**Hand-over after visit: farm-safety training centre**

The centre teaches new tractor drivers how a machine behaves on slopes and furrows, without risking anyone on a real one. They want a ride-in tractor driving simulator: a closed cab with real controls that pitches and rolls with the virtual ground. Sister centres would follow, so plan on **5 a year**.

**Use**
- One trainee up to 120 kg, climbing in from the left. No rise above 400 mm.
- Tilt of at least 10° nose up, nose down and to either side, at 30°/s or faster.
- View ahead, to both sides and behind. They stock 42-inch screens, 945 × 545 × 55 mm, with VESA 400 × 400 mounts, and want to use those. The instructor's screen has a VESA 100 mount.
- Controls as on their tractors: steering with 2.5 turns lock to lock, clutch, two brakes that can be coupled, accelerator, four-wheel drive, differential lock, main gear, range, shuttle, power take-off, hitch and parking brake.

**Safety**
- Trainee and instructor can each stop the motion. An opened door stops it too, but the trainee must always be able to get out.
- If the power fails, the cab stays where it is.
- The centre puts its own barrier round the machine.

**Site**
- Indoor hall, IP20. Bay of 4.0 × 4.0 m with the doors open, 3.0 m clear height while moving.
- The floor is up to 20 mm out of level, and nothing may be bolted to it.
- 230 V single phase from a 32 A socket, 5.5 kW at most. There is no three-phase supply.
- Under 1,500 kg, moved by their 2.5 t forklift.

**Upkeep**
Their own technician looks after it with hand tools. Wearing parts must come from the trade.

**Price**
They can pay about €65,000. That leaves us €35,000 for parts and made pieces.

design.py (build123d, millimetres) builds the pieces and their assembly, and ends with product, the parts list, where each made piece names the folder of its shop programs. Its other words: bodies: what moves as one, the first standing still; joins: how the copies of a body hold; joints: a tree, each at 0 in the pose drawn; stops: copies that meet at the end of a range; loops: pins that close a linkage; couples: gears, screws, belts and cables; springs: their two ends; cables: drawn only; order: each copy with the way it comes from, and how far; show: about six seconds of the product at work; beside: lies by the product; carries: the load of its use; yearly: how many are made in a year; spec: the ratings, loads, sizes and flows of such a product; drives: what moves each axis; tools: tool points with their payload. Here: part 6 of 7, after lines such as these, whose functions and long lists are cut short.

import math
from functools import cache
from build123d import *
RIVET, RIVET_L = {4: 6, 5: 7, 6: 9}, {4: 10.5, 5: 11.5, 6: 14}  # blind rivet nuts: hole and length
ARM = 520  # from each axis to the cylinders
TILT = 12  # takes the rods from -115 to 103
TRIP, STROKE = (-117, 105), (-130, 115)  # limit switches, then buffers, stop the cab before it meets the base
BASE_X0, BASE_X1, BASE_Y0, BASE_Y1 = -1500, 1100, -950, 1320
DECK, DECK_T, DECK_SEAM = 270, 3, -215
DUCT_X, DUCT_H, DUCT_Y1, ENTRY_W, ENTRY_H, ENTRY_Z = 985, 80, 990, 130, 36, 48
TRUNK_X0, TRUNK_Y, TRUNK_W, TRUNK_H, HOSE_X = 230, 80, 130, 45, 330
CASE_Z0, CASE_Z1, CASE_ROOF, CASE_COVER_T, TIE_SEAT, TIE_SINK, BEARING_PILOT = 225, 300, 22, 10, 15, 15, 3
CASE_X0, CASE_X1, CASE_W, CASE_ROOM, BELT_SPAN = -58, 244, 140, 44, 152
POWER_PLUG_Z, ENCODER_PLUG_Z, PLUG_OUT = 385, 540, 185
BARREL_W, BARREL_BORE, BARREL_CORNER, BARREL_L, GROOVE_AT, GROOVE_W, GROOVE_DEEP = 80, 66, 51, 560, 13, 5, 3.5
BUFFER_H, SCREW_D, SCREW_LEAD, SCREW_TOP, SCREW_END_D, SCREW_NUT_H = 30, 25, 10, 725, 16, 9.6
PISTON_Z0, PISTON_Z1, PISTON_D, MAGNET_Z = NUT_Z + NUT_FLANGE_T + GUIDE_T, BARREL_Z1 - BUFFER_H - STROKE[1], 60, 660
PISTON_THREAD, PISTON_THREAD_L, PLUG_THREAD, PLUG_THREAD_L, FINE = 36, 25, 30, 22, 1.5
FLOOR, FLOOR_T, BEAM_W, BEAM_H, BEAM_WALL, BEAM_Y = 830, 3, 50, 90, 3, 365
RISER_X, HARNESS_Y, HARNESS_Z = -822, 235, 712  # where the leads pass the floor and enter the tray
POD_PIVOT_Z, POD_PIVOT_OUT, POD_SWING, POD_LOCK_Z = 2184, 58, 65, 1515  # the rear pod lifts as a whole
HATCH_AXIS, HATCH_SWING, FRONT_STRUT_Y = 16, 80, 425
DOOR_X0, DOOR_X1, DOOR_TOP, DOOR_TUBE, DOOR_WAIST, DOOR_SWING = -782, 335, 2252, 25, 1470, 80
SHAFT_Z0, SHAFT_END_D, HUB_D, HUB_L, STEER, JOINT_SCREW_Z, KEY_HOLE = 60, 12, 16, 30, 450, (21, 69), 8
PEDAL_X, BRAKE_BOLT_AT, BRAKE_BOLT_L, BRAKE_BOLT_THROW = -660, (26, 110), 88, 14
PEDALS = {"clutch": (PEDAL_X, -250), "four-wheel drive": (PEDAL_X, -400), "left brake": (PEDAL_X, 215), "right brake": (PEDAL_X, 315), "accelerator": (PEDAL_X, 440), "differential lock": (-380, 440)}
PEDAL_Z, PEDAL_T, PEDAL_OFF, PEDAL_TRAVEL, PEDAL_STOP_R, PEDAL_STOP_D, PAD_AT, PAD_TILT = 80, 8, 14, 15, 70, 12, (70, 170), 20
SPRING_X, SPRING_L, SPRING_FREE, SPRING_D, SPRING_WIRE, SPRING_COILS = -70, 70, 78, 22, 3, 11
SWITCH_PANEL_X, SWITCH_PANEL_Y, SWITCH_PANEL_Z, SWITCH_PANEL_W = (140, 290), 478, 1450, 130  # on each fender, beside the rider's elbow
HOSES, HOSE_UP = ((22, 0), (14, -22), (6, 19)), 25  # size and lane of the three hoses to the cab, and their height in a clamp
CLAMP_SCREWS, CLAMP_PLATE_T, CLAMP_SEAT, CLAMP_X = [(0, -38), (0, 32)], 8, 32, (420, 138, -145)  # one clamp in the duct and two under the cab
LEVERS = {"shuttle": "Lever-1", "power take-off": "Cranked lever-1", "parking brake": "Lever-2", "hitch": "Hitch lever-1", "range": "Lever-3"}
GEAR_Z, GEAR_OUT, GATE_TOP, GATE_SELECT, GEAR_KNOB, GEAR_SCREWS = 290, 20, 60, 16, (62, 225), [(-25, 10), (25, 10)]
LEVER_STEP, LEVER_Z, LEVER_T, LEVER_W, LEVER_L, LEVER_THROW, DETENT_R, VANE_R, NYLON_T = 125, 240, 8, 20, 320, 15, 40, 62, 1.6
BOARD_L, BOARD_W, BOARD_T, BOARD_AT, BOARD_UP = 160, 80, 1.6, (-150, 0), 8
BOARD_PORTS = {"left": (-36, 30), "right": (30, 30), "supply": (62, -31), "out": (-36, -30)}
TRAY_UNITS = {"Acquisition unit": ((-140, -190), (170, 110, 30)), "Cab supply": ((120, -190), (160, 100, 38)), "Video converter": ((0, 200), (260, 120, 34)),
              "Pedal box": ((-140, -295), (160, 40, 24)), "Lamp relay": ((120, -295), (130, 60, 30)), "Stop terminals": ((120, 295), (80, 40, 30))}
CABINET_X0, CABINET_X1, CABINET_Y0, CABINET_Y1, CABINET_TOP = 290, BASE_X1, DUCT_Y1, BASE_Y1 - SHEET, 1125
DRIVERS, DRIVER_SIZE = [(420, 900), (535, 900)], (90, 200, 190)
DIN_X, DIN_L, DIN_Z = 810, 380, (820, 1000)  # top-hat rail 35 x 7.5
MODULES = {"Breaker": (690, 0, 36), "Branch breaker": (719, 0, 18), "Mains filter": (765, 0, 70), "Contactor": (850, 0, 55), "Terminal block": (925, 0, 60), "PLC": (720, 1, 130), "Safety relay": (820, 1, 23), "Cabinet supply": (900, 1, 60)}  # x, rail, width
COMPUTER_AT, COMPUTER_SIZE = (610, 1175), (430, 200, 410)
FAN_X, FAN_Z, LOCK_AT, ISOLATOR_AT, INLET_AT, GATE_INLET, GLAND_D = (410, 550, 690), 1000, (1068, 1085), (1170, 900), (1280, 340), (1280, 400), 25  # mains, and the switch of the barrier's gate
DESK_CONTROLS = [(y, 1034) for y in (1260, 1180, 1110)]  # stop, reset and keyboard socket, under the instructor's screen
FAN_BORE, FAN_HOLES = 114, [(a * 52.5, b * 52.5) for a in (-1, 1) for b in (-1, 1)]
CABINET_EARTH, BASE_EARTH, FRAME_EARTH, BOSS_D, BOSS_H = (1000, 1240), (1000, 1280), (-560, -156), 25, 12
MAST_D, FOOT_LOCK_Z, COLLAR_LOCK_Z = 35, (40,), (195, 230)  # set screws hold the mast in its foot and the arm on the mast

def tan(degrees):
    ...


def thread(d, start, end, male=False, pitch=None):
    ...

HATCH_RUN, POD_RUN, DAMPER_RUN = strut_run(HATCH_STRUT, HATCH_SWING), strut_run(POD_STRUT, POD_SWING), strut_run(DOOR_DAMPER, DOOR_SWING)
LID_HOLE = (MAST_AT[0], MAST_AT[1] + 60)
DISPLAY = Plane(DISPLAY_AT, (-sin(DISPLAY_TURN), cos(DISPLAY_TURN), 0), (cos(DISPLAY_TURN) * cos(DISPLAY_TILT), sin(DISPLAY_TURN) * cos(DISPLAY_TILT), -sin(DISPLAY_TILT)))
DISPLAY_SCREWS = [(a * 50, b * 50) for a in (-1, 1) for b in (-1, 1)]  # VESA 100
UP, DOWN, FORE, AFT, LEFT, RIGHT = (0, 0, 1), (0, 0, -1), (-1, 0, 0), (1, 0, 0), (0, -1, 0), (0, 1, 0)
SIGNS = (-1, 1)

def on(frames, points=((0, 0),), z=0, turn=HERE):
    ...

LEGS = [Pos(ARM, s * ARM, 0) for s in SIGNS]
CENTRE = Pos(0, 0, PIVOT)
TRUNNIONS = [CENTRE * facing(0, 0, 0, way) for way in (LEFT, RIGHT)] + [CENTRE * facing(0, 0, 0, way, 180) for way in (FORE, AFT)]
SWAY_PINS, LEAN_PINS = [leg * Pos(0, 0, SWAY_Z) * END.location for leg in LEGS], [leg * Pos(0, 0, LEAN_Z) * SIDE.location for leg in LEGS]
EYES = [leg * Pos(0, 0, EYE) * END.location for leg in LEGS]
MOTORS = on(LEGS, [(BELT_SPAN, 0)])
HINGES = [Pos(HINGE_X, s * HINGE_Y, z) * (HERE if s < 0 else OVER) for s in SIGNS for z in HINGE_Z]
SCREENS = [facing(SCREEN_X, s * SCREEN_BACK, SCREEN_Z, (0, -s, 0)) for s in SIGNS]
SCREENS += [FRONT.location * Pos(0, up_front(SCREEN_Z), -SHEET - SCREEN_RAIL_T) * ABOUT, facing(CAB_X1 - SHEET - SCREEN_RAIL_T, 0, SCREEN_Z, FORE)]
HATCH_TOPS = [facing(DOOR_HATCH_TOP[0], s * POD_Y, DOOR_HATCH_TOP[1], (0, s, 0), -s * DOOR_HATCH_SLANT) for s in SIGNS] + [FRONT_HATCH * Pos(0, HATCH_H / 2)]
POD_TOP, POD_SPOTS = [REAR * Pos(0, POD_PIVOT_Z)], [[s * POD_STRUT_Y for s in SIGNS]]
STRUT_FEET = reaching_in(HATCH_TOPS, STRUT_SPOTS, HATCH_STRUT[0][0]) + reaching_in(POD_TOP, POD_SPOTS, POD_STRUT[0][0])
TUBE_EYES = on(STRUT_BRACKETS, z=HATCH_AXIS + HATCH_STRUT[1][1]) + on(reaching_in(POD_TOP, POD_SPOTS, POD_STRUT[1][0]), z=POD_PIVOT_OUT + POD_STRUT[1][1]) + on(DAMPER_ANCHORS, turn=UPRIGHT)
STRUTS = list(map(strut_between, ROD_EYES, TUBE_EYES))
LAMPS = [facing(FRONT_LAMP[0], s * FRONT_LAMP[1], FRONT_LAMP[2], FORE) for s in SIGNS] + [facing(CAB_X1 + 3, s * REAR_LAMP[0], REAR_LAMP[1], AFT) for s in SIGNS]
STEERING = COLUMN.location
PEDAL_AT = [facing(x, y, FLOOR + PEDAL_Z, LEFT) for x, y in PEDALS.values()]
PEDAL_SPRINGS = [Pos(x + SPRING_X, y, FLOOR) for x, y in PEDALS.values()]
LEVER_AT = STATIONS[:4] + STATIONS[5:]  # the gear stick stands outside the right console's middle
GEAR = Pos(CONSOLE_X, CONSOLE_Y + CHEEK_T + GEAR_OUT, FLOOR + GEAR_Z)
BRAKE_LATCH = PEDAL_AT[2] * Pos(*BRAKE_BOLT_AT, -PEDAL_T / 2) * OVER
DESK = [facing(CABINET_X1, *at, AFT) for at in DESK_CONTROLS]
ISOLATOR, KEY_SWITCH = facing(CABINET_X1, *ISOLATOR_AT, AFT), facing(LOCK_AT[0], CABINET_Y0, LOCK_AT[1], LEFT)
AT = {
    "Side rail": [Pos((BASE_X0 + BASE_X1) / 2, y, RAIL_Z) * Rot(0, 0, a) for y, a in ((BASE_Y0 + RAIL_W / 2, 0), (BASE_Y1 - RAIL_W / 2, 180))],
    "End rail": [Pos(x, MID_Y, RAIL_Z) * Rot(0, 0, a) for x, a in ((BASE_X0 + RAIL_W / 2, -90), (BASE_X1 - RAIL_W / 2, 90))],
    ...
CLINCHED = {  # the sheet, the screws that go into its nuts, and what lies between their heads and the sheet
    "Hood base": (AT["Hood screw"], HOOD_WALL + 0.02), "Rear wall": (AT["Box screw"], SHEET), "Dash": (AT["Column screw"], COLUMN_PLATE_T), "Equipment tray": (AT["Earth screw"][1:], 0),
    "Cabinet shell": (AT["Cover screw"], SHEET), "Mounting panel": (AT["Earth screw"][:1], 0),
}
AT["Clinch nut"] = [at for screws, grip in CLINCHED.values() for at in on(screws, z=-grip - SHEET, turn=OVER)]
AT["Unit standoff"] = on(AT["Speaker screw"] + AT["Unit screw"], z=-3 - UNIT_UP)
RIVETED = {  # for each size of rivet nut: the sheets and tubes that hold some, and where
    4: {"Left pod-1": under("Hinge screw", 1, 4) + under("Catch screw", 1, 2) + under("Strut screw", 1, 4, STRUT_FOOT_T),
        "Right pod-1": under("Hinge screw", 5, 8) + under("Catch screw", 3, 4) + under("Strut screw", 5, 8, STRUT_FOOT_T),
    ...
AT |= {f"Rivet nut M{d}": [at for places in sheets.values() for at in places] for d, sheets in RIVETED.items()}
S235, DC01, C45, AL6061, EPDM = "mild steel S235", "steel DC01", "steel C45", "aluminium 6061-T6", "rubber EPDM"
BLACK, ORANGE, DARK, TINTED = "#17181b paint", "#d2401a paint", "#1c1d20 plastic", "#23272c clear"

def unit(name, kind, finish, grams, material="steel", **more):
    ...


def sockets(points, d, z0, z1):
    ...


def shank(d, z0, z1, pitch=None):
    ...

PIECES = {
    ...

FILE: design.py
    **unit("Reset button", "22 mm push button 24 V, blue", "#1f56b5 plastic", 45, "PA6", threads=shank(22, 0, -45, 1)),
    **unit("Keyboard socket", "22 mm panel socket USB type A", DARK, 30, "PA6", threads=shank(22, 0, -45, 1)),
    **unit("Video converter", "four-channel active video converter with USB hub, audio amplifier and four mains outlets, 230 V 35 W", DARK, 700),
    **unit("Servo driver", "servo driver 230 V 2 kW, 11 A rated, 33 A peak, with braking resistor, brake output, overtravel inputs and safe torque off", "#d8d8d2 plastic", 2600, "PC"),
    **unit("Top hat rail", "top-hat rail 35x7.5x380", "zinc steel", 125),
    **unit("Breaker", "overcurrent and earth-leakage circuit breaker 230 V 32 A 30 mA, rail clip", "#e4e4e0 plastic", 220, "PA6"),
    **unit("Branch breaker", "circuit breaker 230 V 10 A, live and neutral, rail clip", "#e4e4e0 plastic", 120, "PA6"),
    **unit("Mains filter", "mains filter 250 V 32 A, rail clip", "aluminium", 600, "aluminium"),
    **unit("Contactor", "contactor 32 A with mirror contact, coil 24 V, rail clip", "#55585c plastic", 420, "PA6"),
    **unit("Terminal block", "terminal block 6 mm2 in two sections, with earth bar, rail clip", "#9a9c98 plastic", 150, "PA6"),
    **unit("PLC", "PLC 24 V 8 W with Ethernet and two axes, rail clip", "#55585c plastic", 450, "PC"),
    **unit("Safety relay", "two-channel safety relay 24 V with monitored manual reset, rail clip", "#e6c619 plastic", 190, "PA6"),
    **unit("Cabinet supply", "power supply 230 V to 24 V 120 W, rail clip", "aluminium", 600, "aluminium"),
    **unit("Computer", "computer with two graphics cards 230 V 600 W", BLACK, 12000),
    **unit("Isolator", "panel-mounted main isolator 32 A", "#55585c plastic", 160, "PA6", threads=shank(22, 0, -50, 1)),
    **unit("Cable gland", "cable gland M25x1.5 for 11 to 17 mm", DARK, 22, "PA6", threads=shank(GLAND_D, 0, -10, FINE)),
    **unit("Gland nut", "panel nut M25x1.5", DARK, 4, "PA6", threads=[thread(GLAND_D, (0, 0, 0), (0, 0, 5), pitch=FINE)]),
    **unit("Earth boss", "weld-on earth boss 25x12, M5", "steel", 44, S235, threads=sockets([(0, 0)], 5, 0, BOSS_H)),
    **unit("Grommet", "rubber grommet 14x20x2", "black rubber", 3, EPDM),
    **unit("Floor grommet", "rubber grommet 14x20x3", "black rubber", 3, EPDM),
    **unit("Pod grommet", "angled rubber grommet 24x44x2 with cord grip for 13", "black rubber", 14, EPDM),
    **unit("Duct edging", "rubber grommet strip for 2 mm sheet, 380 long", "black rubber", 6, EPDM),
    **unit("Tray edging", "rubber grommet strip for 2 mm sheet, 350 long", "black rubber", 5, EPDM),
    **unit("Dash side edging", "rubber grommet strip for 2 mm sheet, 285 long", "black rubber", 4, EPDM),
    **unit("Dash top edging", "rubber grommet strip for 2 mm sheet, 250 long", "black rubber", 4, EPDM),
    **unit("Floor edging", "rubber grommet strip for 3 mm sheet, 490 long", "black rubber", 8, EPDM),
    **unit("Floor trunking", "self-adhesive cable trunking 38x25, 315 long", DARK, 65, "PVC"),
    **unit("Post trunking", "self-adhesive cable trunking 38x25, 1265 long", DARK, 260, "PVC"),
    **unit("Roof trunking", "self-adhesive cable trunking 38x25, 1060 long", DARK, 215, "PVC"),
    **unit("Clamp plate", "weld plate for a hose clamp, 2 x M5", "steel", 105, S235, threads=sockets(CLAMP_SCREWS, 5, 0, CLAMP_PLATE_T)),
    **unit("Hose clamp", "split hose clamp for 22, 14 and 6", DARK, 35, "PP"),
    **unit("Lid grommet", "rubber grommet 14x20x2", "black rubber", 3, EPDM),
    **unit("Cable entry", "rubber cable entry grommet 130x36 with cord grips", "black rubber", 30, EPDM),
    **unit("Key switch", "19 mm key switch 24 V", "zinc steel", 70, threads=shank(19, 0, -10, 1)),
    **unit("Key switch nut", "panel nut M19x1", "zinc steel", 6, threads=[thread(19, (0, 0, 0), (0, 0, 5), pitch=1)]),
    **unit("Ring nut", "panel nut M22x1", DARK, 3, "PA6", threads=[thread(22, (0, 0, 0), (0, 0, 5), pitch=1)]),
    **unit("Socket nut", "panel nut M50x1.5", DARK, 9, "PA6", threads=[thread(50, (0, 0, 0), (0, 0, 5), pitch=FINE)]),
    **unit("Fan", "fan 120 mm 24 V 4 W with finger guard", DARK, 180, "PBT-GF30", threads=sockets(FAN_HOLES, 4, 0, 25)),
    **unit("Mast foot", "monitor mast 35 with screw-down foot", BLACK, 350, threads=[thread(6, (-22, 0, z), (-MAST_D / 2, 0, z)) for z in FOOT_LOCK_Z]),
    **unit("Mast", "monitor mast 35 with screw-down foot", "chrome", 550),
    **unit("Monitor arm", "gas-spring monitor arm with set-screw collar, VESA 100", "#34373b paint", 1600, "aluminium",
           threads=[thread(6, (-24, 0, z), (-MAST_D / 2, 0, z)) for z in COLLAR_LOCK_Z]),
    **unit("Instructor monitor", "32 inch LCD monitor 230 V 45 W, VESA 100", DARK, 5500, "ABS", threads=sockets(DISPLAY_SCREWS, 4, 0, 12)),
}
for d, length in RIVET_L.items():
    PIECES |= unit(f"Rivet nut M{d}", f"blind rivet nut M{d}, knurled, flush head", "zinc steel", d - 3, threads=sockets([(0, 0)], d, round(1.3 * d - length, 1), -length))


# ---------------------------------------------------------------- bodies and joins

SIDES = ("left", "right")
NAMES = list(AT)


def copies(*names):
    """Every copy of these pieces; a copy's own name, or a list of such, stands for itself."""
    return [copy for name in names for copy in (name if isinstance(name, list) else [f"{name}-{k + 1}" for k in range(len(AT[name]))] if name in AT else [name])]


def some(name, first, last):
    return copies(name)[first - 1:last]


def half(k, *names):
    """The left (0) or the right (1) half of each."""
    return [copy for name in names for every in [copies(name)] for copy in every[k * len(every) // 2:(k + 1) * len(every) // 2]]


def third(k, *names):
    """The share of the left (0), the right (1) or the front (2) hatch."""
    return [copy for name in names for every in [copies(name)] for copy in every[k * len(every) // 3:(k + 1) * len(every) // 3]]


def from_to(first, last):
    return NAMES[NAMES.index(first):NAMES.index(last) + 1]


def place_of(copy):
    name, number = copy.rsplit("-", 1)
    return AT[name][int(number) - 1]


def point(frame, x=0, y=0, z=0):
    return tuple(round(v, 3) + 0 for v in (frame * Pos(x, y, z)).position)


def way_of(frame, x=0, y=0, z=1):
    return tuple(round(v, 6) + 0 for v in (frame * Pos(x, y, z)).position - frame.position)


def joined(kind, *pairs):
    """Shares out the copies of the more numerous piece of each pair among those of the other."""
    joins = []
    for a, b in (map(copies, pair) for pair in pairs):
        count = max(len(a), len(b))
        joins += [[a[k * len(a) // count], b[k * len(b) // count], kind] for k in range(count)]
    return joins


def crosswise(kind, *pairs):
    return [[one, other, kind] for a, b in pairs for one in copies(a) for other in copies(b)]


DOOR_FRAME = ("Door stile", "Hinge stile", "Door rail", "Door sill", "Door bow")
DOOR_FITTINGS = [some(name, 1, count) for name, count in (("Screen rail", 4), ("Cab monitor", 2), ("Monitor screw", 8), ("Hatch hinge", 4), ("Hinge screw", 8), ("Hatch keeper", 2), ("Catch screw", 4),
                                                          ("Strut foot", 4), ("Strut screw", 8), ("Rod pivot", 4))]
HATCH_PANES, HATCH_SEALS = copies("Door hatch pane", "End hatch pane"), copies("Door hatch seal", "End hatch seal")
HATCHES = {"left hatch": "left door", "right hatch": "right door", "front hatch": "cab", "rear hatch": "cab"}  # and what each hangs on
STRUT_RODS, STRUT_TUBES = copies("Strut rod", "Pod strut rod", "Damper rod"), copies("Gas strut", "Pod strut", "Door damper")
STRUT_ENDS = {f"{hatch} strut {n}": (wall, hatch) for hatch, wall in HATCHES.items() for n in (1, 2)} | {f"{side} damper": (f"{side} door", "cab") for side in SIDES}  # the bodies at rod and tube
NUT_SHEETS = [sheet for sheet, (screws, _) in CLINCHED.items() for _ in screws]
CLINCH_NUTS = {name: [nut for nut, sheet in zip(copies("Clinch nut"), NUT_SHEETS) if sheet == name] for name in CLINCHED}
CLINCH_NUTS["Rear wall"] += some("Unit standoff", 1, 4)
CLINCH_NUTS["Equipment tray"] += copies("Unit standoff")[4:]
RIVET_NUTS = [(nut, sheet) for d, sheets in RIVETED.items() for nut, sheet in zip(copies(f"Rivet nut M{d}"), (sheet for sheet, places in sheets.items() for _ in places))]
DAMPER_NUTS = [nut for nut, sheet in RIVET_NUTS if nut in copies("Rivet nut M6") and sheet in copies("Roof rail")]
PODS = ["Left pod-1", "Right pod-1"]
PANEL_CONTROLS = copies(some("Selector switch", 1, 3), "Stop button-1", some("Selector switch", 4, 5))
BODIES = {"base": copies("Side rail"), "cross": copies("Cross", "Trunnion", "Joint bearing inner")}
for k, side in enumerate(SIDES):
    BODIES |= {
        f"{side} gimbal": half(k, "Gimbal block", "Sway bush", "Lean bush"),
        f"{side} cylinder": half(k, some("Gimbal pin", 3, 4), some("Pin clip", 3, 4), "Cover lug", "Case cover", "Case screw", "Belt case", "Motor plate", "Jack bolt", "Plate washer", "Plate screw",
                                 "Foot cap", "Screw bearing outer", "Toothed belt", "Servomotor", "Motor screw",
                                 "Barrel", "Foot screw", "Lower buffer", "Upper buffer", "Cylinder head", "Head bush", "Wiper", "Head screw", "Limit switch", "Breather"),
        f"{side} screw": half(k, "Ball screw", "Screw bearing inner", "Screw nut", "Screw pulley") + [f"Pulley washer-{2 * k + 1}", f"Pulley screw-{2 * k + 1}"],
        f"{side} rotor": half(k, "Motor rotor", "Motor pulley") + [f"Pulley washer-{2 * k + 2}", f"Pulley screw-{2 * k + 2}"],
        f"{side} rod": half(k, "Ball nut", "Piston guide", "Guide sleeve", "Piston", "Piston magnet", "Nut screw", "Thrust tube", "Tube plug", "Jam nut", "Rod end"),
        f"{side} door": half(k, "Door skin", PODS, *DOOR_FRAME, "Hinge leaf", "Door handle", "Door latch", "Latch screw", some("Switch plate", 3, 4), "Door magnet", some("Switch screw", 5, 8),
                             some("Earth boss", 4, 5), some("Bond screw", 4, 5), "Door hatch seal", "Low window seal", "Low window pane", "Handle screw", "Damper lug", some("Rod pivot", 9, 10), "Pod grommet", *DOOR_FITTINGS),
    }
BODIES["steering wheel"] = copies("Steering wheel", "Hub pin", "Steering shaft", "Column bearing inner", "Column joint", "Joint screw", "Feedback shaft")
BODIES |= {f"{name} pedal": [f"Pedal arm-{n}", f"Pedal pad-{n}", f"Pedal hub-{n}"] for n, name in enumerate(PEDALS, 1)}
BODIES["left brake pedal"].append("Brake latch-1")
BODIES |= {f"{name} lever": [lever, f"Lever grip-{n}"] for n, (name, lever) in enumerate(LEVERS.items(), 1)}
BODIES |= {"brake bolt": ["Brake bolt-1"], "gear rocker": ["Gear rocker-1"], "main gear lever": ["Gear stick-1"]}
for k, (hatch, glass) in enumerate(zip(HATCHES, HATCH_PANES)):
    BODIES[hatch] = [glass, *third(k, "Hatch leaf", "Hatch latch", "Strut bracket", "Pane screw", some("Tube pivot", 1, 6))]
BODIES["rear hatch"] = copies("Rear pod", "Rear seal", "Rear pane", "Pod lock", "Ring nut-11", some("Pivot boss", 1, 4), "Pod pivot", some("Tube pivot", 7, 8))
for name, rod, barrel in zip(STRUT_ENDS, STRUT_RODS, STRUT_TUBES):
    BODIES |= {f"{name} rod": [rod], f"{name} tube": [barrel]}
TAKEN = {copy for body in BODIES.values() for copy in body} | {"Stop button-2", *some("Ring nut", 7, 10)}

BODIES["cab"] = [copy for copy in copies(some("Bearing block", 3, 4), some("Joint bearing outer", 3, 4), half(1, "Block screw", "Block dowel"), "Earth screw-2", *list(CLINCH_NUTS.values())[:4], *from_to("Rod end ball", "Board screw"),
                                         some("Clamp plate", 2, 3), some("Hose clamp", 2, 3), some("Clamp screw", 3, 6), some("Prop lug", 3, 4), "Earth boss-3", "Bond screw-3", some("Earth boss", 6, 7), some("Bond screw", 6, 7), "Fan-4", some("Fan screw", 13, 16))
                 if copy not in TAKEN]
for body in BODIES.values():
    body += [nut for nut, sheet in RIVET_NUTS if sheet in body]

# Screws in tapped holes, the thrust tubes and their plugs go in with threadlocker; nuts on through bolts lock themselves
JOINS = [
    *crosswise("weld", ("Side rail", "End rail"), ("Side rail", "Cross member"), ("Well", ["Cross member-3", "End rail-2"]), ("Pedestal pad", some("Cross member", 2, 3)),
               ("Front deck", ["End rail-1", *copies("Side rail"), *some("Cross member", 1, 2)]), ("Rear deck", ["End rail-2", *copies("Side rail", "Well"), *some("Cross member", 2, 3)]),
               (copies("Cross beam", "Tower beam"), "Long beam"), ("Centre plate", some("Cross beam", 1, 2)), ("Floor", copies("Front beam", "Long beam", "Cross beam", "Tower beam", "Sill")), ("Roof bar", "Roof rail")),
    *joined("weld", ("Well lug", "Well"), ("Foot plate", "End rail"), ([f"Foot plate-{n}" for n in (1, 4, 3, 6)], "Side rail"), ("Foot gusset", ["Foot plate-2", "Foot plate-5"]), ("Foot gusset", "End rail"),
            ("Tower gusset", "Tower post"), (copies("Tower gusset", "Tower post"), "Tower beam"), ("Tower post", "Long beam"),
            ("Step rib", "Loose step"), ("Mast plate", "Cabinet lid"), ("Fork pocket", "Side rail"), ("Duct cap", "Rear duct"), ("Step end", "Loose step"),
            ("Foot flange", "Pedestal tube"), ("Pedestal flange", ["Pedestal tube-1", "Neck-1"]), ("Neck cap", "Neck"), ("Cover lug", "Case cover"),
            (copies("Long beam", "Sill", "Hood beam"), "Front beam"), ("Sill stub", "Sill"), ("Sill stub", "Long beam"), ("Tower plate", "Tower post"), ("Tower post", "Arch wall"), ("Wheel stay", "Arch wall"),
            (copies("Arch wall", "Side wall", "Front wall", "Rear wall", "Front post", "Dash side", "Pedal cheek", "Console cheek", "Seat box"), "Floor"),
            ("Fender", "Arch wall"), ("Fender lip", "Fender"), ("Rear wall", "Arch wall"), ("Front wall", "Side wall"), ("Rear wall", "Side wall"),
            *[(name, "Side wall") for name in ("Fender", "Front post", "Middle post", "Rear post", "Roof rail", "Mirror arm", "Grab foot", "Hinge post", "Hinge backing", "Corner plate")],
            ("Hinge backing", "Middle post"), ("Grab foot", "Grab rail"), ("Switch plate", copies("Front post", "Door stile")),
            *[(name, "Roof rail") for name in ("Front post", "Middle post", "Rear post")],
            ("Screen rail", [*PODS, "Front wall-1", "Rear wall-1"]), (copies("Pod lug", "Rear visor"), "Rear wall"), ("Front lamp bracket", "Front wall"), ("Lamp gusset", "Front lamp bracket"), ("Rear lamp bracket", "Rear wall"),
            ("Door stop", "Hinge post"), ("Striker", "Front post"), ("Hood base", "Hood beam"), *[(name, "Door skin") for name in (*DOOR_FRAME, PODS, "Hinge leaf")],
            ("Dash", "Dash side"), ("Column tube", "Column plate"), ("Pedal pad", "Pedal arm"), ("Pedal stop", "Pedal cheek"), ("Brake latch", "Pedal arm-3"), ("Switch panel", "Fender"),
            (some("Pivot boss", 1, 4), "Rear pod"), (some("Pivot boss", 5, 6), "Damper plate"), ("Damper lug", "Door skin"), ("Damper lug", "Hinge stile"),
            ("Earth boss", ["Cabinet floor-1", "Rear deck-1", "Floor-1", *copies("Door skin", "Middle post")]), ("Clamp plate", ["Rear deck-1", "Cross beam-2", "Cross beam-1"]), ("Prop lug", ["Front deck-1", "Front deck-1", "Sill-1", "Sill-2"]), (["Cabinet floor-1", "Cabinet lid-1"], "Cabinet shell")),
    *joined("press", ("Trunnion", "Cross"), ("Joint bearing inner", "Trunnion"), ("Joint bearing outer", "Bearing block"), ("Block dowel", "Bearing block"), ("Sway bush", "Gimbal block"), ("Lean bush", "Gimbal block"),
            ("Screw bearing inner", "Ball screw"), ("Screw bearing outer", "Foot cap"), ("Head bush", "Cylinder head"), ("Wiper", "Cylinder head"), ("Guide sleeve", "Piston guide"),
            ("Column bearing inner", "Steering shaft"), ("Column bearing outer", "Column tube"), ("Hub pin", "Steering shaft"), ("Pedal hub", "Pedal arm"), ("Lever grip", list(LEVERS.values())),
            ("Board standoff", "Equipment tray"), ("Panel standoff", "Cabinet shell"), *[(nuts, sheet) for sheet, nuts in CLINCH_NUTS.items()]),
    *[[nut, sheet, "crimp"] for nut, sheet in RIVET_NUTS],
    *joined("glue", ("Step tread", "Loose step"), ("Lower buffer", "Foot cap"), ("Upper buffer", "Cylinder head"), ("Piston magnet", "Piston"), ("Hood vent", "Hood"), ("Floor mat", "Floor"),
            ("Door seal", "Side wall"), ("Door bumper", "Side wall"), ("Corner seal", "Rear wall"), ("Door hatch seal", PODS), ("End hatch seal", "Front wall"),
            ("Low window seal", "Door skin"), ("Low window pane", "Low window seal"), ("Quarter seal", "Side wall"), ("Quarter pane", "Quarter seal"), ("Quarter knob", "Quarter pane"),
            ("Rear seal", "Rear pod"), ("Rear pane", "Rear seal"), ("Floor trunking", "Floor"), ("Post trunking", "Front post"), ("Roof trunking", "Roof rail")),
    *joined("clamp", ("Limit switch", "Barrel"), ("Mirror head", "Mirror arm"),
            *[(name, f"Top hat rail-{rail + 1}") for name, (_, rail, _) in MODULES.items()]),
]

# ---------------------------------------------------------------- joints and drives

THRUST, PEAK_THRUST, ROD_SPEED, GIMBAL_SWING = 5100, 15000, 333, 9


def hinge(name, on_body, moves, at, axis, swing=None, **more):
    return {"name": name, "type": "hinge", "on": on_body, "moves": moves, "at": at, "axis": axis, **({"range": swing} if swing else {}), **more}


def slide(name, on_body, moves, at, axis, travel, **more):
    return {"name": name, "type": "slide", "on": on_body, "moves": moves, "at": at, "axis": axis, "range": travel, **more}


JOINTS = [hinge("pitch", "base", "cross", point(CENTRE), RIGHT, (-TILT, TILT)), hinge("roll", "cross", "cab", point(CENTRE), AFT, (-TILT, TILT))]
STOPS, LOOPS, COUPLES, SPRINGS, DRIVES = [], [], [], [], []
for k, side in enumerate(SIDES):
    n, stroke, eye = k + 1, f"{side} stroke", point(EYES[k])
    JOINTS += [
        hinge(f"{side} sway", "base", f"{side} gimbal", point(SWAY_PINS[k]), AFT, (-GIMBAL_SWING, GIMBAL_SWING)),
        hinge(f"{side} lean", f"{side} gimbal", f"{side} cylinder", point(LEAN_PINS[k]), RIGHT, (-GIMBAL_SWING, GIMBAL_SWING)),
        slide(stroke, f"{side} cylinder", f"{side} rod", eye, UP, STROKE),
        hinge(f"{side} screw", f"{side} cylinder", f"{side} screw", point(LEGS[k], z=CASE_Z1), UP),
        hinge(f"{side} rotor", f"{side} cylinder", f"{side} rotor", point(MOTORS[k], z=CASE_Z1), UP),
        hinge(f"{side} door", "cab", f"{side} door", point(HINGES[2 * k]), (UP, DOWN)[k], (0, DOOR_SWING), holds_by=[f"Door latch-{n}", f"Striker-{n}"]),
    ]
    STOPS += [
        {"joint": stroke, "at": STROKE[0], "between": [f"Ball nut-{n}", f"Lower buffer-{n}"]},
        {"joint": stroke, "at": STROKE[1], "between": [f"Piston-{n}", f"Upper buffer-{n}"]},
        {"joint": f"{side} door", "at": 0, "between": [f"Door stile-{n}", f"Door seal-{n}"]},
        {"joint": f"{side} door", "at": DOOR_SWING, "between": [f"Hinge leaf-{2 * n}", f"Door stop-{2 * n}"]},
    ]
    LOOPS.append({"between": [f"{side} rod", "cab"], "type": "ball", "at": eye, "axis": AFT})
    COUPLES += [
        {"follows": f"{side} screw", "drive": stroke, "ratio": -360 / SCREW_LEAD, "between": [f"Ball screw-{n}", f"Ball nut-{n}"], "unit": True},
        {"follows": f"{side} rotor", "drive": f"{side} screw", "between": [f"Motor pulley-{n}", f"Screw pulley-{n}"], "belt": f"Toothed belt-{n}"},
    ]
    DRIVES.append({"joint": stroke, "by": [f"Servomotor-{n}", f"Motor rotor-{n}"], "rated": THRUST, "peak": PEAK_THRUST, "speed": ROD_SPEED, "brake": True})
JOINTS.append(hinge("steering", "cab", "steering wheel", point(STEERING), way_of(STEERING), (-STEER, STEER)))
DRIVES.append({"joint": "steering", "by": ["Feedback unit-1", "Feedback shaft-1"], "rated": 2, "peak": 3, "speed": 720})
for n, (name, at, seat) in enumerate(zip(PEDALS, PEDAL_AT, PEDAL_SPRINGS), 1):
    JOINTS.append(hinge(name, "cab", f"{name} pedal", point(at), LEFT, (0, PEDAL_TRAVEL)))
    STOPS += [{"joint": name, "at": angle, "between": [f"Pedal arm-{n}", f"Pedal stop-{n}"]} for angle in (0, PEDAL_TRAVEL)]
    SPRINGS.append({"copy": f"Pedal spring-{n}", "from": ["cab", point(seat)], "to": [f"{name} pedal", point(seat, z=SPRING_L)]})
for n, ((name, lever), at) in enumerate(zip(LEVERS.items(), LEVER_AT), 1):
    JOINTS.append(hinge(name, "cab", f"{name} lever", point(at), LEFT, (-LEVER_THROW, LEVER_THROW), holds_by=[f"Outer washer-{n}", lever]))
    STOPS += [{"joint": name, "at": s * LEVER_THROW, "between": [lever, f"Console cover-{(n + 2) // 3}"]} for s in SIGNS]
JOINTS += [
    hinge("gear select", "cab", "gear rocker", point(GEAR), FORE, (0, GATE_SELECT), holds_by=["Gear gate-1", "Gear rocker-1"]),
    hinge("main gear", "gear rocker", "main gear lever", point(GEAR), LEFT, (-LEVER_THROW, LEVER_THROW), holds_by=["Gear rocker-1", "Gear stick-1"]),
    slide("brake coupling", "left brake pedal", "brake bolt", point(BRAKE_LATCH), RIGHT, (0, BRAKE_BOLT_THROW), holds_by=["Brake latch-1", "Brake bolt-1"]),
]
for joint, pair in zip(JOINTS[-3:], (["Gear stick-1", "Gear gate-1"], ["Gear stick-1", "Gear gate-1"], ["Brake bolt-1", "Brake latch-1"])):
    STOPS += [{"joint": joint["name"], "at": end, "between": pair} for end in joint["range"]]

HATCH_AXES = on(HATCH_TOPS, z=HATCH_AXIS) + on(POD_TOP, z=POD_PIVOT_OUT)
for k, (hatch, wall) in enumerate(HATCHES.items()):
    swing = POD_SWING if hatch == "rear hatch" else HATCH_SWING
    JOINTS.append(hinge(hatch, wall, hatch, point(HATCH_AXES[k]), way_of(HATCH_AXES[k], -1, 0, 0), (0, swing), holds_by=[copies("Hatch latch", "Pod lock")[k], copies("Hatch keeper", "Pod keeper")[k]]))
    STOPS += [
        {"joint": hatch, "at": 0, "between": [[*HATCH_PANES, "Rear pod-1"][k], [*HATCH_SEALS, "Corner seal-3"][k]]},
        {"joint": hatch, "at": swing, "between": [STRUT_RODS[2 * k], STRUT_TUBES[2 * k]]},
    ]
for k, ((name, (foot, head)), (_, back, out), swing) in enumerate(zip(STRUT_ENDS.items(), [HATCH_RUN] * 6 + [POD_RUN] * 2 + [DAMPER_RUN] * 2, [20] * 8 + [100] * 2)):
    pin = way_of(STRUTS[k], 1, 0, 0)
    JOINTS += [hinge(f"{name} swing", foot, f"{name} rod", point(STRUTS[k]), pin, (-swing, swing)), slide(name, f"{name} rod", f"{name} tube", point(STRUTS[k]), way_of(STRUTS[k]), (-back, out))]
    STOPS += [{"joint": name, "at": end, "between": [STRUT_RODS[k], STRUT_TUBES[k]]} for end in (-back, out)]
    LOOPS.append({"between": [f"{name} tube", head], "at": point(TUBE_EYES[k]), "axis": pin})

# ---------------------------------------------------------------- order of assembly

FAR = 3000


def put(what, way=UP, travel=FAR):
    return [{"put": copies(what), "from": way, "travel": travel}]


def each(names, way=UP):
    """One piece after another, all from the same side."""
    return [step for name in names for step in put(name, way)]


def via(what, *moves):
    return [{"put": copies(what), "path": list(moves)}]


def fit(*names, back=1, travel=FAR):
    """Each copy goes in along its own z, as a screw does; those that point the same way share a step."""
    steps = {}
    for k, name in enumerate(names):
        for copy in copies(name):
            steps.setdefault((k, way_of(place_of(copy), z=back)), []).append(copy)
    return [step for (_, way), batch in steps.items() for step in put(batch, way, travel)]


def tuck(*names, travel, back=1):
    """One copy at a time along its own z, where there is little room."""
    return [step for copy in copies(*names) for step in fit(copy, back=back, travel=travel)]


def outside(*names):
    """Each half from its own side of the machine."""
    return [step for name in names for k, way in enumerate((LEFT, RIGHT)) for step in put(half(k, name), way)]


def group(name, *steps):
    return [{"group": name, "steps": [step for run in steps for step in run]}]


def scaled(way, length):
    return tuple(round(v * length, 3) for v in way)


def with_nuts(sheet, way=UP):
    """A sheet whose clinch nuts are pressed in first."""
    return group(f"{sheet} with nuts", put(sheet), tuck(CLINCH_NUTS[sheet], travel=10)) + put(f"@{sheet} with nuts", way)


def riveted(*sheets):
    """Rivet nuts are set from the screw's side, after painting."""
    return fit([nut for nut, sheet in RIVET_NUTS if sheet in copies(*sheets) and nut not in DAMPER_NUTS], travel=16)


def lowered(what, way, travel):
    """Let down into the open cab, then pushed home."""
    return via(what, scaled(way, travel), scaled(UP, FAR))


def raised(what, travel, inward):
    """Let down into the open cab, moved out to its side, and lifted home."""
    return via(what, scaled(DOWN, travel), scaled(inward, 400), scaled(UP, FAR))


def block_screw_steps(k):
    """The lower (0) or the upper (1) blocks' screws come in sideways, past the other pair of blocks."""
    steps = []
    for s, out in zip(SIGNS, ((FORE, AFT), (LEFT, RIGHT))[k]):
        screws = [copy for copy in half(k, "Block screw") if s * point(place_of(copy))[k] > 0]
        steps += via(screws, *([scaled(DOWN, 38), scaled(out, 110), scaled(DOWN, 110)] if k else [scaled(UP, 38)]), scaled(out, FAR))
    return steps


def cylinder_steps(k):
    side = SIDES[k]
    own = lambda *names: half(k, *names)
    stack = lambda way, *names: each([own(name) for name in names], way)
    return [
        *group(f"{side} piston", stack(UP, "Piston"), fit(own("Piston magnet")), stack(DOWN, "Piston guide", "Guide sleeve"), put(own("Ball nut", "Ball screw"), DOWN), stack(DOWN, "Nut screw"), stack(UP, "Thrust tube")),
        *group(f"{side} head", stack(UP, "Cylinder head", "Head bush", "Wiper"), stack(DOWN, "Upper buffer")),
        *group(f"{side} cover", stack(UP, "Case cover"), stack(DOWN, "Cover lug")),
        *group(f"{side} block", stack(UP, "Gimbal block"), fit(own("Sway bush"), own("Lean bush"))),
        *group(f"{side} slide", stack(UP, "Motor plate"), stack(FORE, "Jack bolt")),
        *group(f"{side} belt drive", stack(UP, "Screw pulley", "Motor pulley"), [{"put": own("Toothed belt"), "in_place": "wound"}]),
        *group(f"{side} actuator", stack(UP, "Foot cap"), put(own("Screw bearing inner", "Screw bearing outer"), DOWN), stack(UP, "Lower buffer", "Barrel"), stack(DOWN, "Belt case", "Foot screw"),
               put(f"@{side} piston"), stack(DOWN, "Screw nut"), put(f"@{side} head"), stack(UP, "Head screw", "Tube plug", "Jam nut"), put(own("Rod end", "Rod end ball")),
               put(f"@{side} slide"), stack(UP, "Plate washer", "Plate screw"), put(own("Servomotor", "Motor rotor")), stack(UP, "Motor screw"), put(f"@{side} belt drive", DOWN), stack(DOWN, "Pulley washer", "Pulley screw"),
               put(f"@{side} cover", DOWN), stack(DOWN, "Case screw"), stack(LEFT, "Limit switch"), stack(FORE, "Breather"), put(f"@{side} block", DOWN), put(f"Gimbal pin-{k + 3}", LEFT), put(f"Pin clip-{k + 3}", DOWN)),
        *put(f"@{side} actuator"),
        *via(f"Gimbal pin-{k + 1}", scaled(AFT, 72), scaled(LEFT, 85), scaled(UP, FAR)),
        *lowered(f"Pin clip-{k + 1}", LEFT, 85),
    ]


def door_steps(k):
    side, out, inward = SIDES[k], (LEFT, RIGHT)[k], (RIGHT, LEFT)[k]
    own = lambda *names: half(k, *names)
    return [
        *group(f"{side} door leaf", put(own("Door skin")), each([own(name) for name in (*DOOR_FRAME, "Damper lug")], inward), put(PODS[k], out), put(half(k, some("Screen rail", 1, 4)), inward)),
        *put(f"@{side} door leaf", out), *put(own("Hinge post", "Hinge leaf"), out), *put(own("Door stop"), out),
        # the striker goes in with the latch shut on it, and is welded where the seal is squeezed
        *lowered(own("Door latch", "Striker"), inward, 120), *put(own("Door handle"), out), *lowered(own("Latch screw", "Handle screw"), inward, 120),
        *[step for n in (k + 1, k + 3) for step in via(f"Switch plate-{n}", scaled(AFT, 10), scaled(inward, 150), scaled(UP, FAR))], *lowered([f"Earth boss-{k + 4}", f"Earth boss-{k + 6}"], inward, 250),
    ]


def pedal_steps(n, name):
    latch = put(["Brake latch-1", "Brake bolt-1"], RIGHT) if name == "left brake" else []
    arm = group(f"{name} arm", put(f"Pedal arm-{n}"), latch, put(f"Pedal hub-{n}", LEFT), fit(f"Pedal pad-{n}"))
    return arm + via(f"@{name} arm", scaled(LEFT, 25), scaled(UP, 300), scaled(AFT, 120), scaled(UP, FAR))


def sensor_steps(sensor, nut):
    """The lock nut is run on first; the sensor is screwed in to its gap, and locked."""
    return group(f"{sensor} with nut", put(sensor), fit(nut)) + put(f"@{sensor} with nut", way_of(place_of(sensor)), 18)


def switch_steps(switch, nut):
    """The switch goes in from above, its nut through the panel's open side."""
    y = point(place_of(nut))[1]
    inward = (0, math.copysign(BEAM_Y, y) - y, 0)
    return via(switch, scaled(UP, 60), inward, scaled(UP, FAR)) + via(nut, scaled(DOWN, 44), inward, scaled(UP, FAR))


def hatch_steps(k):
    """The pane takes its fittings on the bench, and is hung as a whole."""
    name, out = list(HATCHES)[k], way_of(HATCH_TOPS[k])
    pairs = [*zip(third(k, "Hatch leaf"), third(k, "Hatch hinge")), third(k, "Hatch latch", "Hatch keeper"), third(k, "Strut bracket")]
    return group(name, put(HATCH_PANES[k]), each(map(list, pairs), out), fit(third(k, "Pane screw"))) + put(f"@{name}", out)


def damper_steps(k):
    name, inward = f"{SIDES[k]} anchor", (RIGHT, LEFT)[k]
    return [
        *raised(half(k, DAMPER_NUTS), 16, inward),
        *group(name, put(half(k, "Damper plate")), put(f"Pivot boss-{k + 5}", DOWN)), *lowered(f"@{name}", inward, 80), *raised(half(k, "Damper screw"), 45, inward),
        *raised(half(k, "Door damper", "Damper rod"), 10, inward), *raised([f"Rod pivot-{k + 9}", f"Tube pivot-{k + 9}"], 30, inward),
    ]


BASE_STEPS = [
    *put("Side rail-1"), *each(["End rail", "Side rail-2", "Cross member", "Well", "Well lug", "Pedestal pad", "Foot plate", "Foot gusset"]), *put("Fork pocket", DOWN), *each(["Front deck", "Rear deck", "Earth boss-2", some("Prop lug", 1, 2)]), *riveted("Front deck", "Rear deck"),
    *each(["Foot nut", "Levelling foot"], DOWN),
    *group("pedestal", each(["Foot flange", "Pedestal tube", "Pedestal flange-1"])), *put("@pedestal"), *tuck("Pedestal bolt", travel=30),
    *group("centre joint", put("Cross"), fit("Trunnion"), [step for n, at in enumerate(TRUNNIONS, 1) for step in put([f"Joint bearing inner-{n}", f"Joint bearing outer-{n}"], way_of(at))], fit("Bearing block"), fit("Block dowel", back=-1)),
    *group("neck", each(["Pedestal flange-2", "Neck", "Neck cap", "@centre joint"]), block_screw_steps(0)), *put("@neck"), *put("Flange bolt"), *tuck("Flange nut", travel=20),
    *cylinder_steps(0), *cylinder_steps(1), *each(["Clamp plate-1", "Hose clamp-1", some("Clamp screw", 1, 2)]),
    *group("duct", put("Rear duct"), put("Duct cap", LEFT), fit("Cable entry")), *each(["@duct", "Centre duct", "Duct edging", "Front cover", "Fixed step", "Hand hole cover", "Deck screw"]),
]
SHELL_STEPS = [
    *put("Front beam"), *each(["Long beam", "Cross beam", "Tower beam", "Sill", "Sill stub", "Hood beam", "Centre plate", "Tower post", "Tower gusset", "Floor"]), *outside("Arch wall", "Tower plate", "Wheel stay", "Fender", "Fender lip", "Side wall"),
    *each(["Pedal cheek", "Console cheek", "Seat box", "Dash side", "Switch panel"]), *fit("Pedal stop", travel=30), *with_nuts("Dash"), *put("Front wall", FORE), *with_nuts("Rear wall", AFT), *with_nuts("Hood base"),
    *lowered(some("Screen rail", 5, 6), AFT, 150), *each([some("Screen rail", 7, 8), "Front post", "Middle post", "Hinge backing", "Rear post", "Roof rail", "Roof bar"]),
    *each(["Pod lug", "Rear visor", "Rear lamp bracket"], AFT), *put("Front lamp bracket", FORE), *outside("Corner plate", "Lamp gusset", "Mirror arm", "Grab foot", "Grab rail"), *door_steps(0), *door_steps(1),
    *each([some("Clamp plate", 2, 3), some("Hose clamp", 2, 3), some("Clamp screw", 3, 6), "Earth boss-3", some("Prop lug", 3, 4)], DOWN),
    *riveted("Long beam", "Floor", "Seat box", "Dash", "Side wall", "Front wall", "Rear wall", "Roof rail", PODS), *fit("Bond screw-3", travel=20),
    *lowered(["Bond screw-4", "Bond screw-6"], RIGHT, 250), *lowered(["Bond screw-5", "Bond screw-7"], LEFT, 250),
]
COLUMN_STEPS = [  # the bearings are pressed onto the bare shaft, and into the tube by their outer rings; the feedback unit is coupled last
    *group("column housing", put("Column plate"), fit("Column tube")),
    *group("column shaft", put("Steering shaft"), each([[f"Column bearing inner-{n}", f"Column bearing outer-{n}"] for n in (1, 2)], way_of(STEERING))),
    *group("feedback", put(["Feedback unit-1", "Feedback shaft-1"]), fit("Column joint", "Joint screw-1")),
    *put("@column housing"), *put("@column shaft", way_of(STEERING)), *put("@feedback", way_of(STEERING, z=-1)), *fit("Feedback screw", "Joint screw-2", "Steering wheel", "Hub pin"),
]
CONTROL_STEPS = [
    *[step for k, inward in enumerate((RIGHT, LEFT)) for name in ("Door magnet", "Door switch") for step in via(half(k, name), scaled(AFT, 10), scaled(inward, 150), scaled(UP, FAR))], *fit("Switch screw", travel=20),
    *lowered("Fan-4", AFT, 300), *fit(some("Fan screw", 13, 16), "Floor edging", "Dash side edging", "Dash top edging", travel=20), *via("Floor trunking", scaled(UP, 200), scaled(AFT, 300), scaled(UP, FAR)),
    *put("Floor grommet", UP, 20), *put("Spring seat screw"), *put("Pedal spring"), *[step for pair in zip(copies("Pedal sensor"), copies("Pedal sensor nut")) for step in sensor_steps(*pair)],
    *[step for n, name in reversed(list(enumerate(PEDALS, 1))) for step in pedal_steps(n, name)], *tuck("Pedal pivot", travel=42), *tuck("Pedal pivot nut", travel=12),
    *fit("Ball plunger", "Lever sensor", back=-1, travel=38), *fit("Lever sensor nut", "Plunger nut", travel=32), *sensor_steps("Hitch sensor-1", "Hitch sensor nut-1"),
    *fit("Sensor box", "Sensor box screw", "Inner washer", list(LEVERS.values()), "Outer washer", "Wave washer", "Lever pivot", "Lever pivot nut", travel=30),
    *put(copies("Gear gate", "Gear rocker", "Gear stick")), *fit("Gate screw", travel=20),
    *fit("Console cover", back=-1, travel=30), *fit("Console screw", travel=30), *fit("Lever grip", travel=80),
    *[step for switch, nut in reversed(list(zip(PANEL_CONTROLS, copies("Ring nut")))) for step in switch_steps(switch, nut)], *fit("Tablet", "Tablet screw", travel=40),
    *group("column", COLUMN_STEPS), *lowered("@column", way_of(STEERING), 190), *fit("Column screw", travel=40), *put("Floor mat", UP, 100),
    *damper_steps(0), *damper_steps(1), *fit("Post trunking", "Roof trunking", travel=30), *lowered("Speaker", FORE, 120), *lowered("Speaker screw", FORE, 150),
    *[step for n, at in enumerate(SCREENS, 1) for step in lowered(f"Cab monitor-{n}", way_of(at), 450 if n <= len(SIDES) else 220)], *fit("Monitor screw"), *via("Seat", scaled(UP, 30), scaled(AFT, 80), scaled(UP, FAR)), *put(some("Seat screw", 1, 2), UP, 28),
    *[step for n, out in ((3, LEFT), (4, RIGHT)) for step in via(f"Seat screw-{n}", scaled(UP, 28), scaled(out, 150), scaled(UP, FAR))],
    *group("tray", with_nuts("Equipment tray"), fit("Tray edging"), each(["Board standoff", "Input board", "Board screw", copies(*TRAY_UNITS), "Unit screw", "Earth screw-2"]),
           riveted("Equipment tray"), each(["Tray lid", "Lid screw"])), *via("@tray", scaled(DOWN, 10), scaled(FORE, FAR)), *fit("Tray screw", travel=20),
]
SKIN_STEPS = [
    *[step for k, side in enumerate(SIDES) for out, inward in [((LEFT, RIGHT)[k], (RIGHT, LEFT)[k])] for step in
      group(f"{side} wheel", put(half(k, "Half tyre")), each([half(k, name) for name in ("Wheel disc", "Wheel bolt")], out), each([half(k, "Wheel washer"), half(k, "Wheel nut")], inward)) + put(f"@{side} wheel", out)], *fit("Stay bolt"),
    *put("Door seal"), *put("Hood"), *fit("Hood screw"), *outside("Hood vent", "Door bumper", "Door hatch seal", "Low window seal", "Low window pane", "Quarter seal", "Quarter pane"),
    *fit("End hatch seal", "Corner seal", "Pod keeper"), *[step for k in range(3) for step in hatch_steps(k)], *fit("Hinge screw", "Catch screw", "Strut foot", "Strut screw"),
    *group("rear hatch", put("Rear pod"), fit(some("Pivot boss", 1, 4), "Rear seal", "Rear pane", "Pod lock", "Ring nut-11")), *put("@rear hatch", AFT), *fit("Pod pivot", travel=30),
    *[step for k, foot in enumerate(STRUT_FEET) for step in put([STRUT_RODS[k], STRUT_TUBES[k]], way_of(foot))], *fit(some("Rod pivot", 1, 8), some("Tube pivot", 1, 8), travel=30),
    *fit("Quarter clip", "Clip screw", "Quarter knob", "Indicator", "Tail lamp", "Signal screw", "Grommet", "Pod grommet"),
    *group("junction", put("Junction box"), fit("Box socket", "Socket nut")), *put("@junction", AFT), *fit("Box screw"),
    *[step for n, at in enumerate(LAMPS, 1) for step in put([f"Work lamp-{n}", f"Lamp lens-{n}"], way_of(at))], *fit("Lamp screw", travel=20),
    *via("Roof", scaled(UP, 15), scaled(FORE, 4.5), scaled(UP, FAR)), *each(["Beacon bracket", "Roof screw"]), *put(["Beacon base-1", "Beacon dome-1"]), *fit("Beacon screw", travel=20), *put(copies("Mirror head", "Mirror glass"), DOWN, 45),
]
CABINET_STEPS = [
    *group("enclosure", with_nuts("Cabinet shell"), put("Cabinet floor", DOWN), each(["Earth boss-1", "Mast plate", "Cabinet lid"]), put("Panel standoff", RIGHT)), *put("@enclosure"),
    *riveted("Cabinet floor-1"), *fit("Cabinet screw", some("Bond screw", 1, 2), travel=20),
    *group("panel", with_nuts("Mounting panel"), riveted("Mounting panel"), each(["Servo driver", "Driver screw", "Top hat rail", "Rail screw", "Earth screw-1"], RIGHT), each([name for name, _ in sorted(MODULES.items(), key=lambda item: item[1])], AFT)),
    *put("@panel", RIGHT), *put("Panel screw", RIGHT), *put("Computer", RIGHT), *fit("Computer screw", travel=20), *fit("Isolator", "Cable gland", "Key switch", "Stop button-2", "Reset button", "Keyboard socket"),
    *fit(some("Ring nut", 7, 10), "Gland nut", "Key switch nut", travel=50),
    *group("cover", put("Cabinet cover"), fit(some("Fan", 1, 3), some("Fan screw", 1, 12))), *put("@cover", RIGHT), *fit("Cover screw"),
    *put("Lid grommet"), *put(["Mast foot-1", "Mast-1"]), *each(["Mast screw", "Monitor arm"]), *fit("Mast set screw", travel=20), *fit("Instructor monitor"), *fit("Display screw", travel=16),
]
ORDER = [
    *BASE_STEPS,
    *group("cab shell", SHELL_STEPS), *put("@cab shell"), *block_screw_steps(1), *outside("Eye spacer"), *fit("Eye bolt", travel=105), *[step for k, out in enumerate((LEFT, RIGHT)) for step in via(half(k, "Eye nut"), scaled(FORE, 40), scaled(out, FAR))],
    *CONTROL_STEPS, *SKIN_STEPS, *CABINET_STEPS,
    *group("step", put("Loose step"), put("Step rib", DOWN), put("Step end"), put("Step tread")), *put("@step"),
]

# ---------------------------------------------------------------- cables
#
# Rails
#   230 V 32 A    gland > isolator > overcurrent and earth-leakage breaker > filter > terminal block with the earth bar (3 x 6 mm2)
#   230 V drives  terminal block > contactor > both servo drivers, 11 A each and 33 A at the peak (3 x 4 mm2)
#   230 V 10 A    filter > branch breaker > the block's second section > computer, instructor's monitor, cabinet supply, and up the power hose to the cab supply and the video converter's outlets
#   24 V 5 A      cabinet supply > PLC, safety relay, contactor coil, three fans, and through the drivers' brake outputs to the brakes (0.9 A each)
#   24 V 6 A      cab supply > input board > lever sensors and gear gate; > pedal box > pedal and hitch sensors; > lamp relay > lamps and gear lock; > feedback unit; > the cab's fan
#   5 V           the input board's regulator > its pull-ups; USB > acquisition unit, its selector switches, and tablet
#   earth         earth bar > panel, cabinet and base; up the power hose to tray and cab; a strap of its own from each middle post to its door
# What reaches each part
#   servomotor and brake: its driver, 4 x 2.5 + 2 x 0.75 mm2; encoder: the same driver, a screened lead of 8; limit switches: a core each to that driver's overtravel inputs
#   the cab's stop button and door switches: in series at the stop terminals > stop hose; these and the instructor's stop button: two channels to the safety relay,
#     which drops the contactor and both drivers' safe torque off, and the brakes fall in; it tells the PLC
#   switch of the barrier's gate, which comes in the box: its own gland > the instructor's stop button, in series
#   reset button: the safety relay, in series with the contactor's mirror contact; nothing moves again until it is pressed and let go
#   key switch: PLC, to level the cab slowly after a fault and a reset; keyboard socket: computer
#   pedal and hitch sensors: three cores each to the pedal box, whose trunk takes their signals to the acquisition unit; selector switches: a core each to the acquisition unit
#   lever sensors and gear gate: sensor box > input board > acquisition unit > USB hub > data hose > computer
#   lamps: the computer works the lamp relay over USB; each side's loom has a return and a core each for indicator, work lamps, tail lamp and beacon, and each lamp taps only its own
#   cab monitors: a mains flex and a thin video lead in one hose from the converter; tablet, feedback unit, speakers and service sockets: the converter's hub


def cable(d, *runs):
    """Each run is a body and the corners of the way on it, which are rounded; between two runs the cable hangs free."""
    through = []
    for body, *corners in runs:
        spots = [Vector(corner) for corner in corners]
        ways = [(b - a).normalized() for a, b in zip(spots, spots[1:])]
        stations = [(spots[0], ways[0])]
        for spot, before, after in zip(spots[1:], ways, ways[1:]):
            back = (3.3 * d + 2) * tan(before.get_angle(after) / 2)
            stations += [(spot - before * back, before), (spot + after * back, after)]
        through += [[body, scaled(spot, 1), scaled(way, 1)] for spot, way in [*stations, (spots[-1], ways[-1])]]
    return {"d": d, "finish": "black rubber", "through": through}


def port(name, along=0):
    """A point on a boxed unit's row of terminals."""
    _, h, depth = COMPUTER_SIZE if name == "Computer" else TRAY_UNITS[name][1]
    return point(AT[name][0], along, h / 2 - 16, depth)


def upper(name, along=0):
    """A terminal on the upper shoulder of a rail module."""
    return point(AT[name][0], -along, 34, 55)


def lower(name, along=0):
    return point(AT[name][0], -along, -34, 55)


def driver_port(k, height):
    return point(AT["Servo driver"][k], height, DRIVER_SIZE[0] / 2 - 16, DRIVER_SIZE[2])


def board_port(name):
    return point(AT["Input board"][0], *BOARD_PORTS[name], BOARD_T)


def moved(spot, x=None, y=None, z=None):
    return tuple(old if new is None else new for old, new in zip(spot, (x, y, z)))


def leaving(spot, **to):
    """A terminal, and the first corner in front of it."""
    return [spot, moved(spot, **to)]


def reaching(spot, **to):
    return [moved(spot, **to), spot]


def jumper(d, start, end, y):
    """A lead between two terminals of the cabinet's panel, which stands out to y."""
    return cable(d, ("base", *leaving(start, y=y), *reaching(end, y=y)))


def link(d, start, end, z):
    """A lead between two terminals in the tray, which rises to z."""
    return cable(d, ("cab", *leaving(start, z=z), *reaching(end, z=z)))


def rising(start, z, x, y):
    """From a terminal in the tray up to z, and across to a lane of the riser."""
    return [*leaving(start, z=z), (x, y, z)]


SUPPLY, HUB, INPUTS, TERMINALS = "Cab supply", "Video converter", "Acquisition unit", "Terminal block"
DUCT_Z, HOSE_Z, DUCT_LANES = DECK + ENTRY_Z, DECK + HOSE_UP, (1050, 1016)
PEDAL_BOX, RELAYS, STOP_LOOP = "Pedal box", "Lamp relay", "Stop terminals"
DOOR_LANE, REAR_LANE, SOCKET_LANE, LAMP_LANE = (-8, 9), (8, 9), (12, 18), (0, 19.5)  # in the trunking: across it, and out from its back
SWITCH_LEAD_Z = SWITCH_PANEL_Z - 36


def cabinet_leads():
    """Mains, 24 V, the stop circuit and the control lines inside the cabinet."""
    out, (y, z), side, row = CABINET_X0 - 80, INLET_AT, CABINET_X1 - 28, DIN_Z[1] + 34
    branch, section = lower("Branch breaker"), lower(TERMINALS, 14)
    mains = [(out, BASE_Y1 + 160, 7), (out, BASE_Y1 + 60, 7), (out, BASE_Y1 + 60, z), (out, y, z), (CABINET_X0 + 40, y, z), (420, y + 18, z), (side, y + 18, z), (side, y + 18, 700)]
    return [
        cable(14, ("base", *mains, *reaching((side, ISOLATOR_AT[0], ISOLATOR_AT[1] - 11), z=800))),
        cable(10, ("base", point(ISOLATOR, z=-50), point(ISOLATOR, z=-110), *reaching(upper("Breaker"), y=ISOLATOR_AT[0]))),
        jumper(8, lower("Breaker"), lower("Mains filter", -10), 1110),
        jumper(8, upper("Mains filter", 20), upper(TERMINALS, -22), 1130),
        jumper(4, upper("Mains filter"), upper("Branch breaker"), 1100),
        cable(4, ("base", *leaving(branch, y=1085), moved(branch, y=1085, z=750), moved(section, y=1085, z=750), *reaching(section, y=1085))),
        jumper(8, lower(TERMINALS, -22), lower("Contactor", -18), 1110),
        *[jumper(8, upper("Contactor", -18 + 14 * k), driver_port(k, 50 - 20 * k), 1240 + 12 * k) for k in range(2)],
        jumper(5, upper(TERMINALS, 20), lower("Cabinet supply", 18), 1105),
        jumper(4, lower(TERMINALS, 22), point(AT["Earth screw"][0], z=2.7), 1090),
        cable(7, ("base", *leaving(lower(TERMINALS, -10), y=1150), *reaching(port("Computer", 140), z=786))),
        jumper(4, upper("Cabinet supply", -20), upper("Safety relay", 6), 1100),
        jumper(4, upper("Cabinet supply", -8), upper("PLC", 55), 1110),
        jumper(4, lower("Safety relay", 6), upper("Contactor", 20), 1100),
        *[jumper(5, lower("Safety relay", -7 + 6 * k), driver_port(k, 65), 1266 + 8 * k) for k in range(2)],
        *[jumper(5, lower("PLC", -55 + 12 * k), driver_port(k, -20), 1222) for k in range(2)],
        cable(5, ("base", *leaving(lower("PLC", -20), y=1200), *reaching(port("Computer", 90), z=760))),
        cable(3, ("base", *leaving(upper("Cabinet supply", 8), y=1305), (FAN_X[-1] + 60, 1305, row))),
        *[cable(3, ("base", (b - 60, 1305, row), (a + 60, 1305, row))) for a, b in zip(FAN_X, FAN_X[1:])],
        *[cable(5, ("base", point(at, z=-45), *reaching(upper("Safety relay", along), y=y))) for at, (y, _), along in zip(DESK, DESK_CONTROLS, (-7, 0))],
        jumper(3, lower("Safety relay", 9), lower("PLC", 45), 1085),
        cable(4, ("base", point(DESK[2], z=-45), point(DESK[2], z=-80), moved(point(DESK[2], z=-80), z=730), *reaching(port("Computer", 60), z=730))),
        cable(3, ("base", *leaving(point(KEY_SWITCH, z=-10), y=1125), *reaching(upper("PLC", 30), y=1125))),
    ]


def earth_leads():
    """Cabinet, base, cab and each door have a screw of their own."""
    cabinet, base, frame, *straps = (point(at, z=2.7) for at in AT["Bond screw"])
    return [
        *[cable(4, ("base", *leaving(upper(TERMINALS, along), y=1155), *reaching(end, z=DIN_Z[0] + 34))) for along, end in ((28, cabinet), (-8, base))],
        cable(4, ("cab", *leaving(port(SUPPLY), z=790), *reaching(frame, z=790))),
        *[cable(4, ("cab", *leaving(post, y=post[1] - 10 * s)), (f"{side} door", *reaching(door, y=door[1] - 10 * s))) for s, side, door, post in zip(SIGNS, SIDES, straps, straps[2:])],
    ]


def display_leads():
    """Video arches over the monitor's arm, and mains hangs in a loop under it."""
    (x, y), back = LID_HOLE, DISPLAY.location
    return [
        cable(6, ("base", *leaving(port("Computer", 110), z=740), (x - 3.5, y, 900), (x - 3.5, y, 1200), (897, y, 1420), (900, y, 1525), (1020, y, 1590), (1110, y, 1590), point(back, 70, -50))),
        cable(6, ("base", *leaving(upper(TERMINALS, 8), y=y), (x + 3, y, 1312), (975, y, 1314), (1100, y, 1230), (1140, y - 3, 1290), point(back, 30, -240, 9), point(back, 30, -170, 9))),
    ]

def cylinder_leads(k):
    """Power with brake, encoder, and the two limit switches; each hangs slack between the cylinder and the duct."""
    body, y, lane, (x, z) = f"{SIDES[k]} cylinder", SIGNS[k] * ARM, DUCT_LANES[k], DRIVERS[k]
    plug, under, face = ARM + BELT_SPAN + PLUG_OUT, z - DRIVER_SIZE[1] / 2, y - BARREL_W / 2 - 4
    low, high = ((ARM - GROOVE_AT, face, MAGNET_Z + trip - s * 18) for s, trip in zip(SIGNS, TRIP))

    def duct(entry, lane, depth, height):
        return [(lane, y + entry, DUCT_Z), (lane, depth, DUCT_Z), (lane, depth, height)]

    power, encoder, switches = duct(30, lane, 1130 - 20 * k, 705), duct(-20, lane - 13, 1170 - 15 * k, 730), duct(-48, lane - 21, 1222 + 8 * k, 850)
    return [
        cable(12, (body, *leaving((plug, y, POWER_PLUG_Z), x=plug + 4)),
              ("base", (880, y + 130, DUCT_Z + 12), moved(power[0], x=880), *power, *leaving(moved(power[-1], x=x), z=under))),
        cable(8, (body, *leaving((plug, y, ENCODER_PLUG_Z), x=plug + 4)),
              ("base", (915, y - 120, DUCT_Z + 30), moved(encoder[0], x=915), *encoder, *leaving(moved(encoder[-1], x=x), z=under))),
        cable(3, (body, high, low)),
        cable(4, (body, *leaving(moved(low, z=low[2] - 36), z=420), (ARM + 40, y - 82, 340), (ARM + 190, y - 82, 340), (ARM + 215, y - 107, 340)),
              ("base", (900, y - 70, DUCT_Z - 20), moved(switches[0], x=950), *switches, *reaching(driver_port(k, -50), y=switches[-1][1]))),
    ]


def hose(d, off, start, lane, end):
    """From the cabinet along both ducts, up in a bow behind the pedestal, and under the frame into the tray."""
    y, under, (_, depth, height) = TRUNK_Y + off, HARNESS_Y + 9 + off, start[-1]
    return cable(d, ("base", *start, (lane, depth, height - 100), (lane, depth, HOSE_Z), (lane, y, HOSE_Z), (HOSE_X + 22, y, HOSE_Z), (HOSE_X - 30, y, HOSE_Z + 48)),
                 ("cab", (215, under - 25, 610), (250, under, HARNESS_Z), moved(end[0], y=under), *end[1:]))
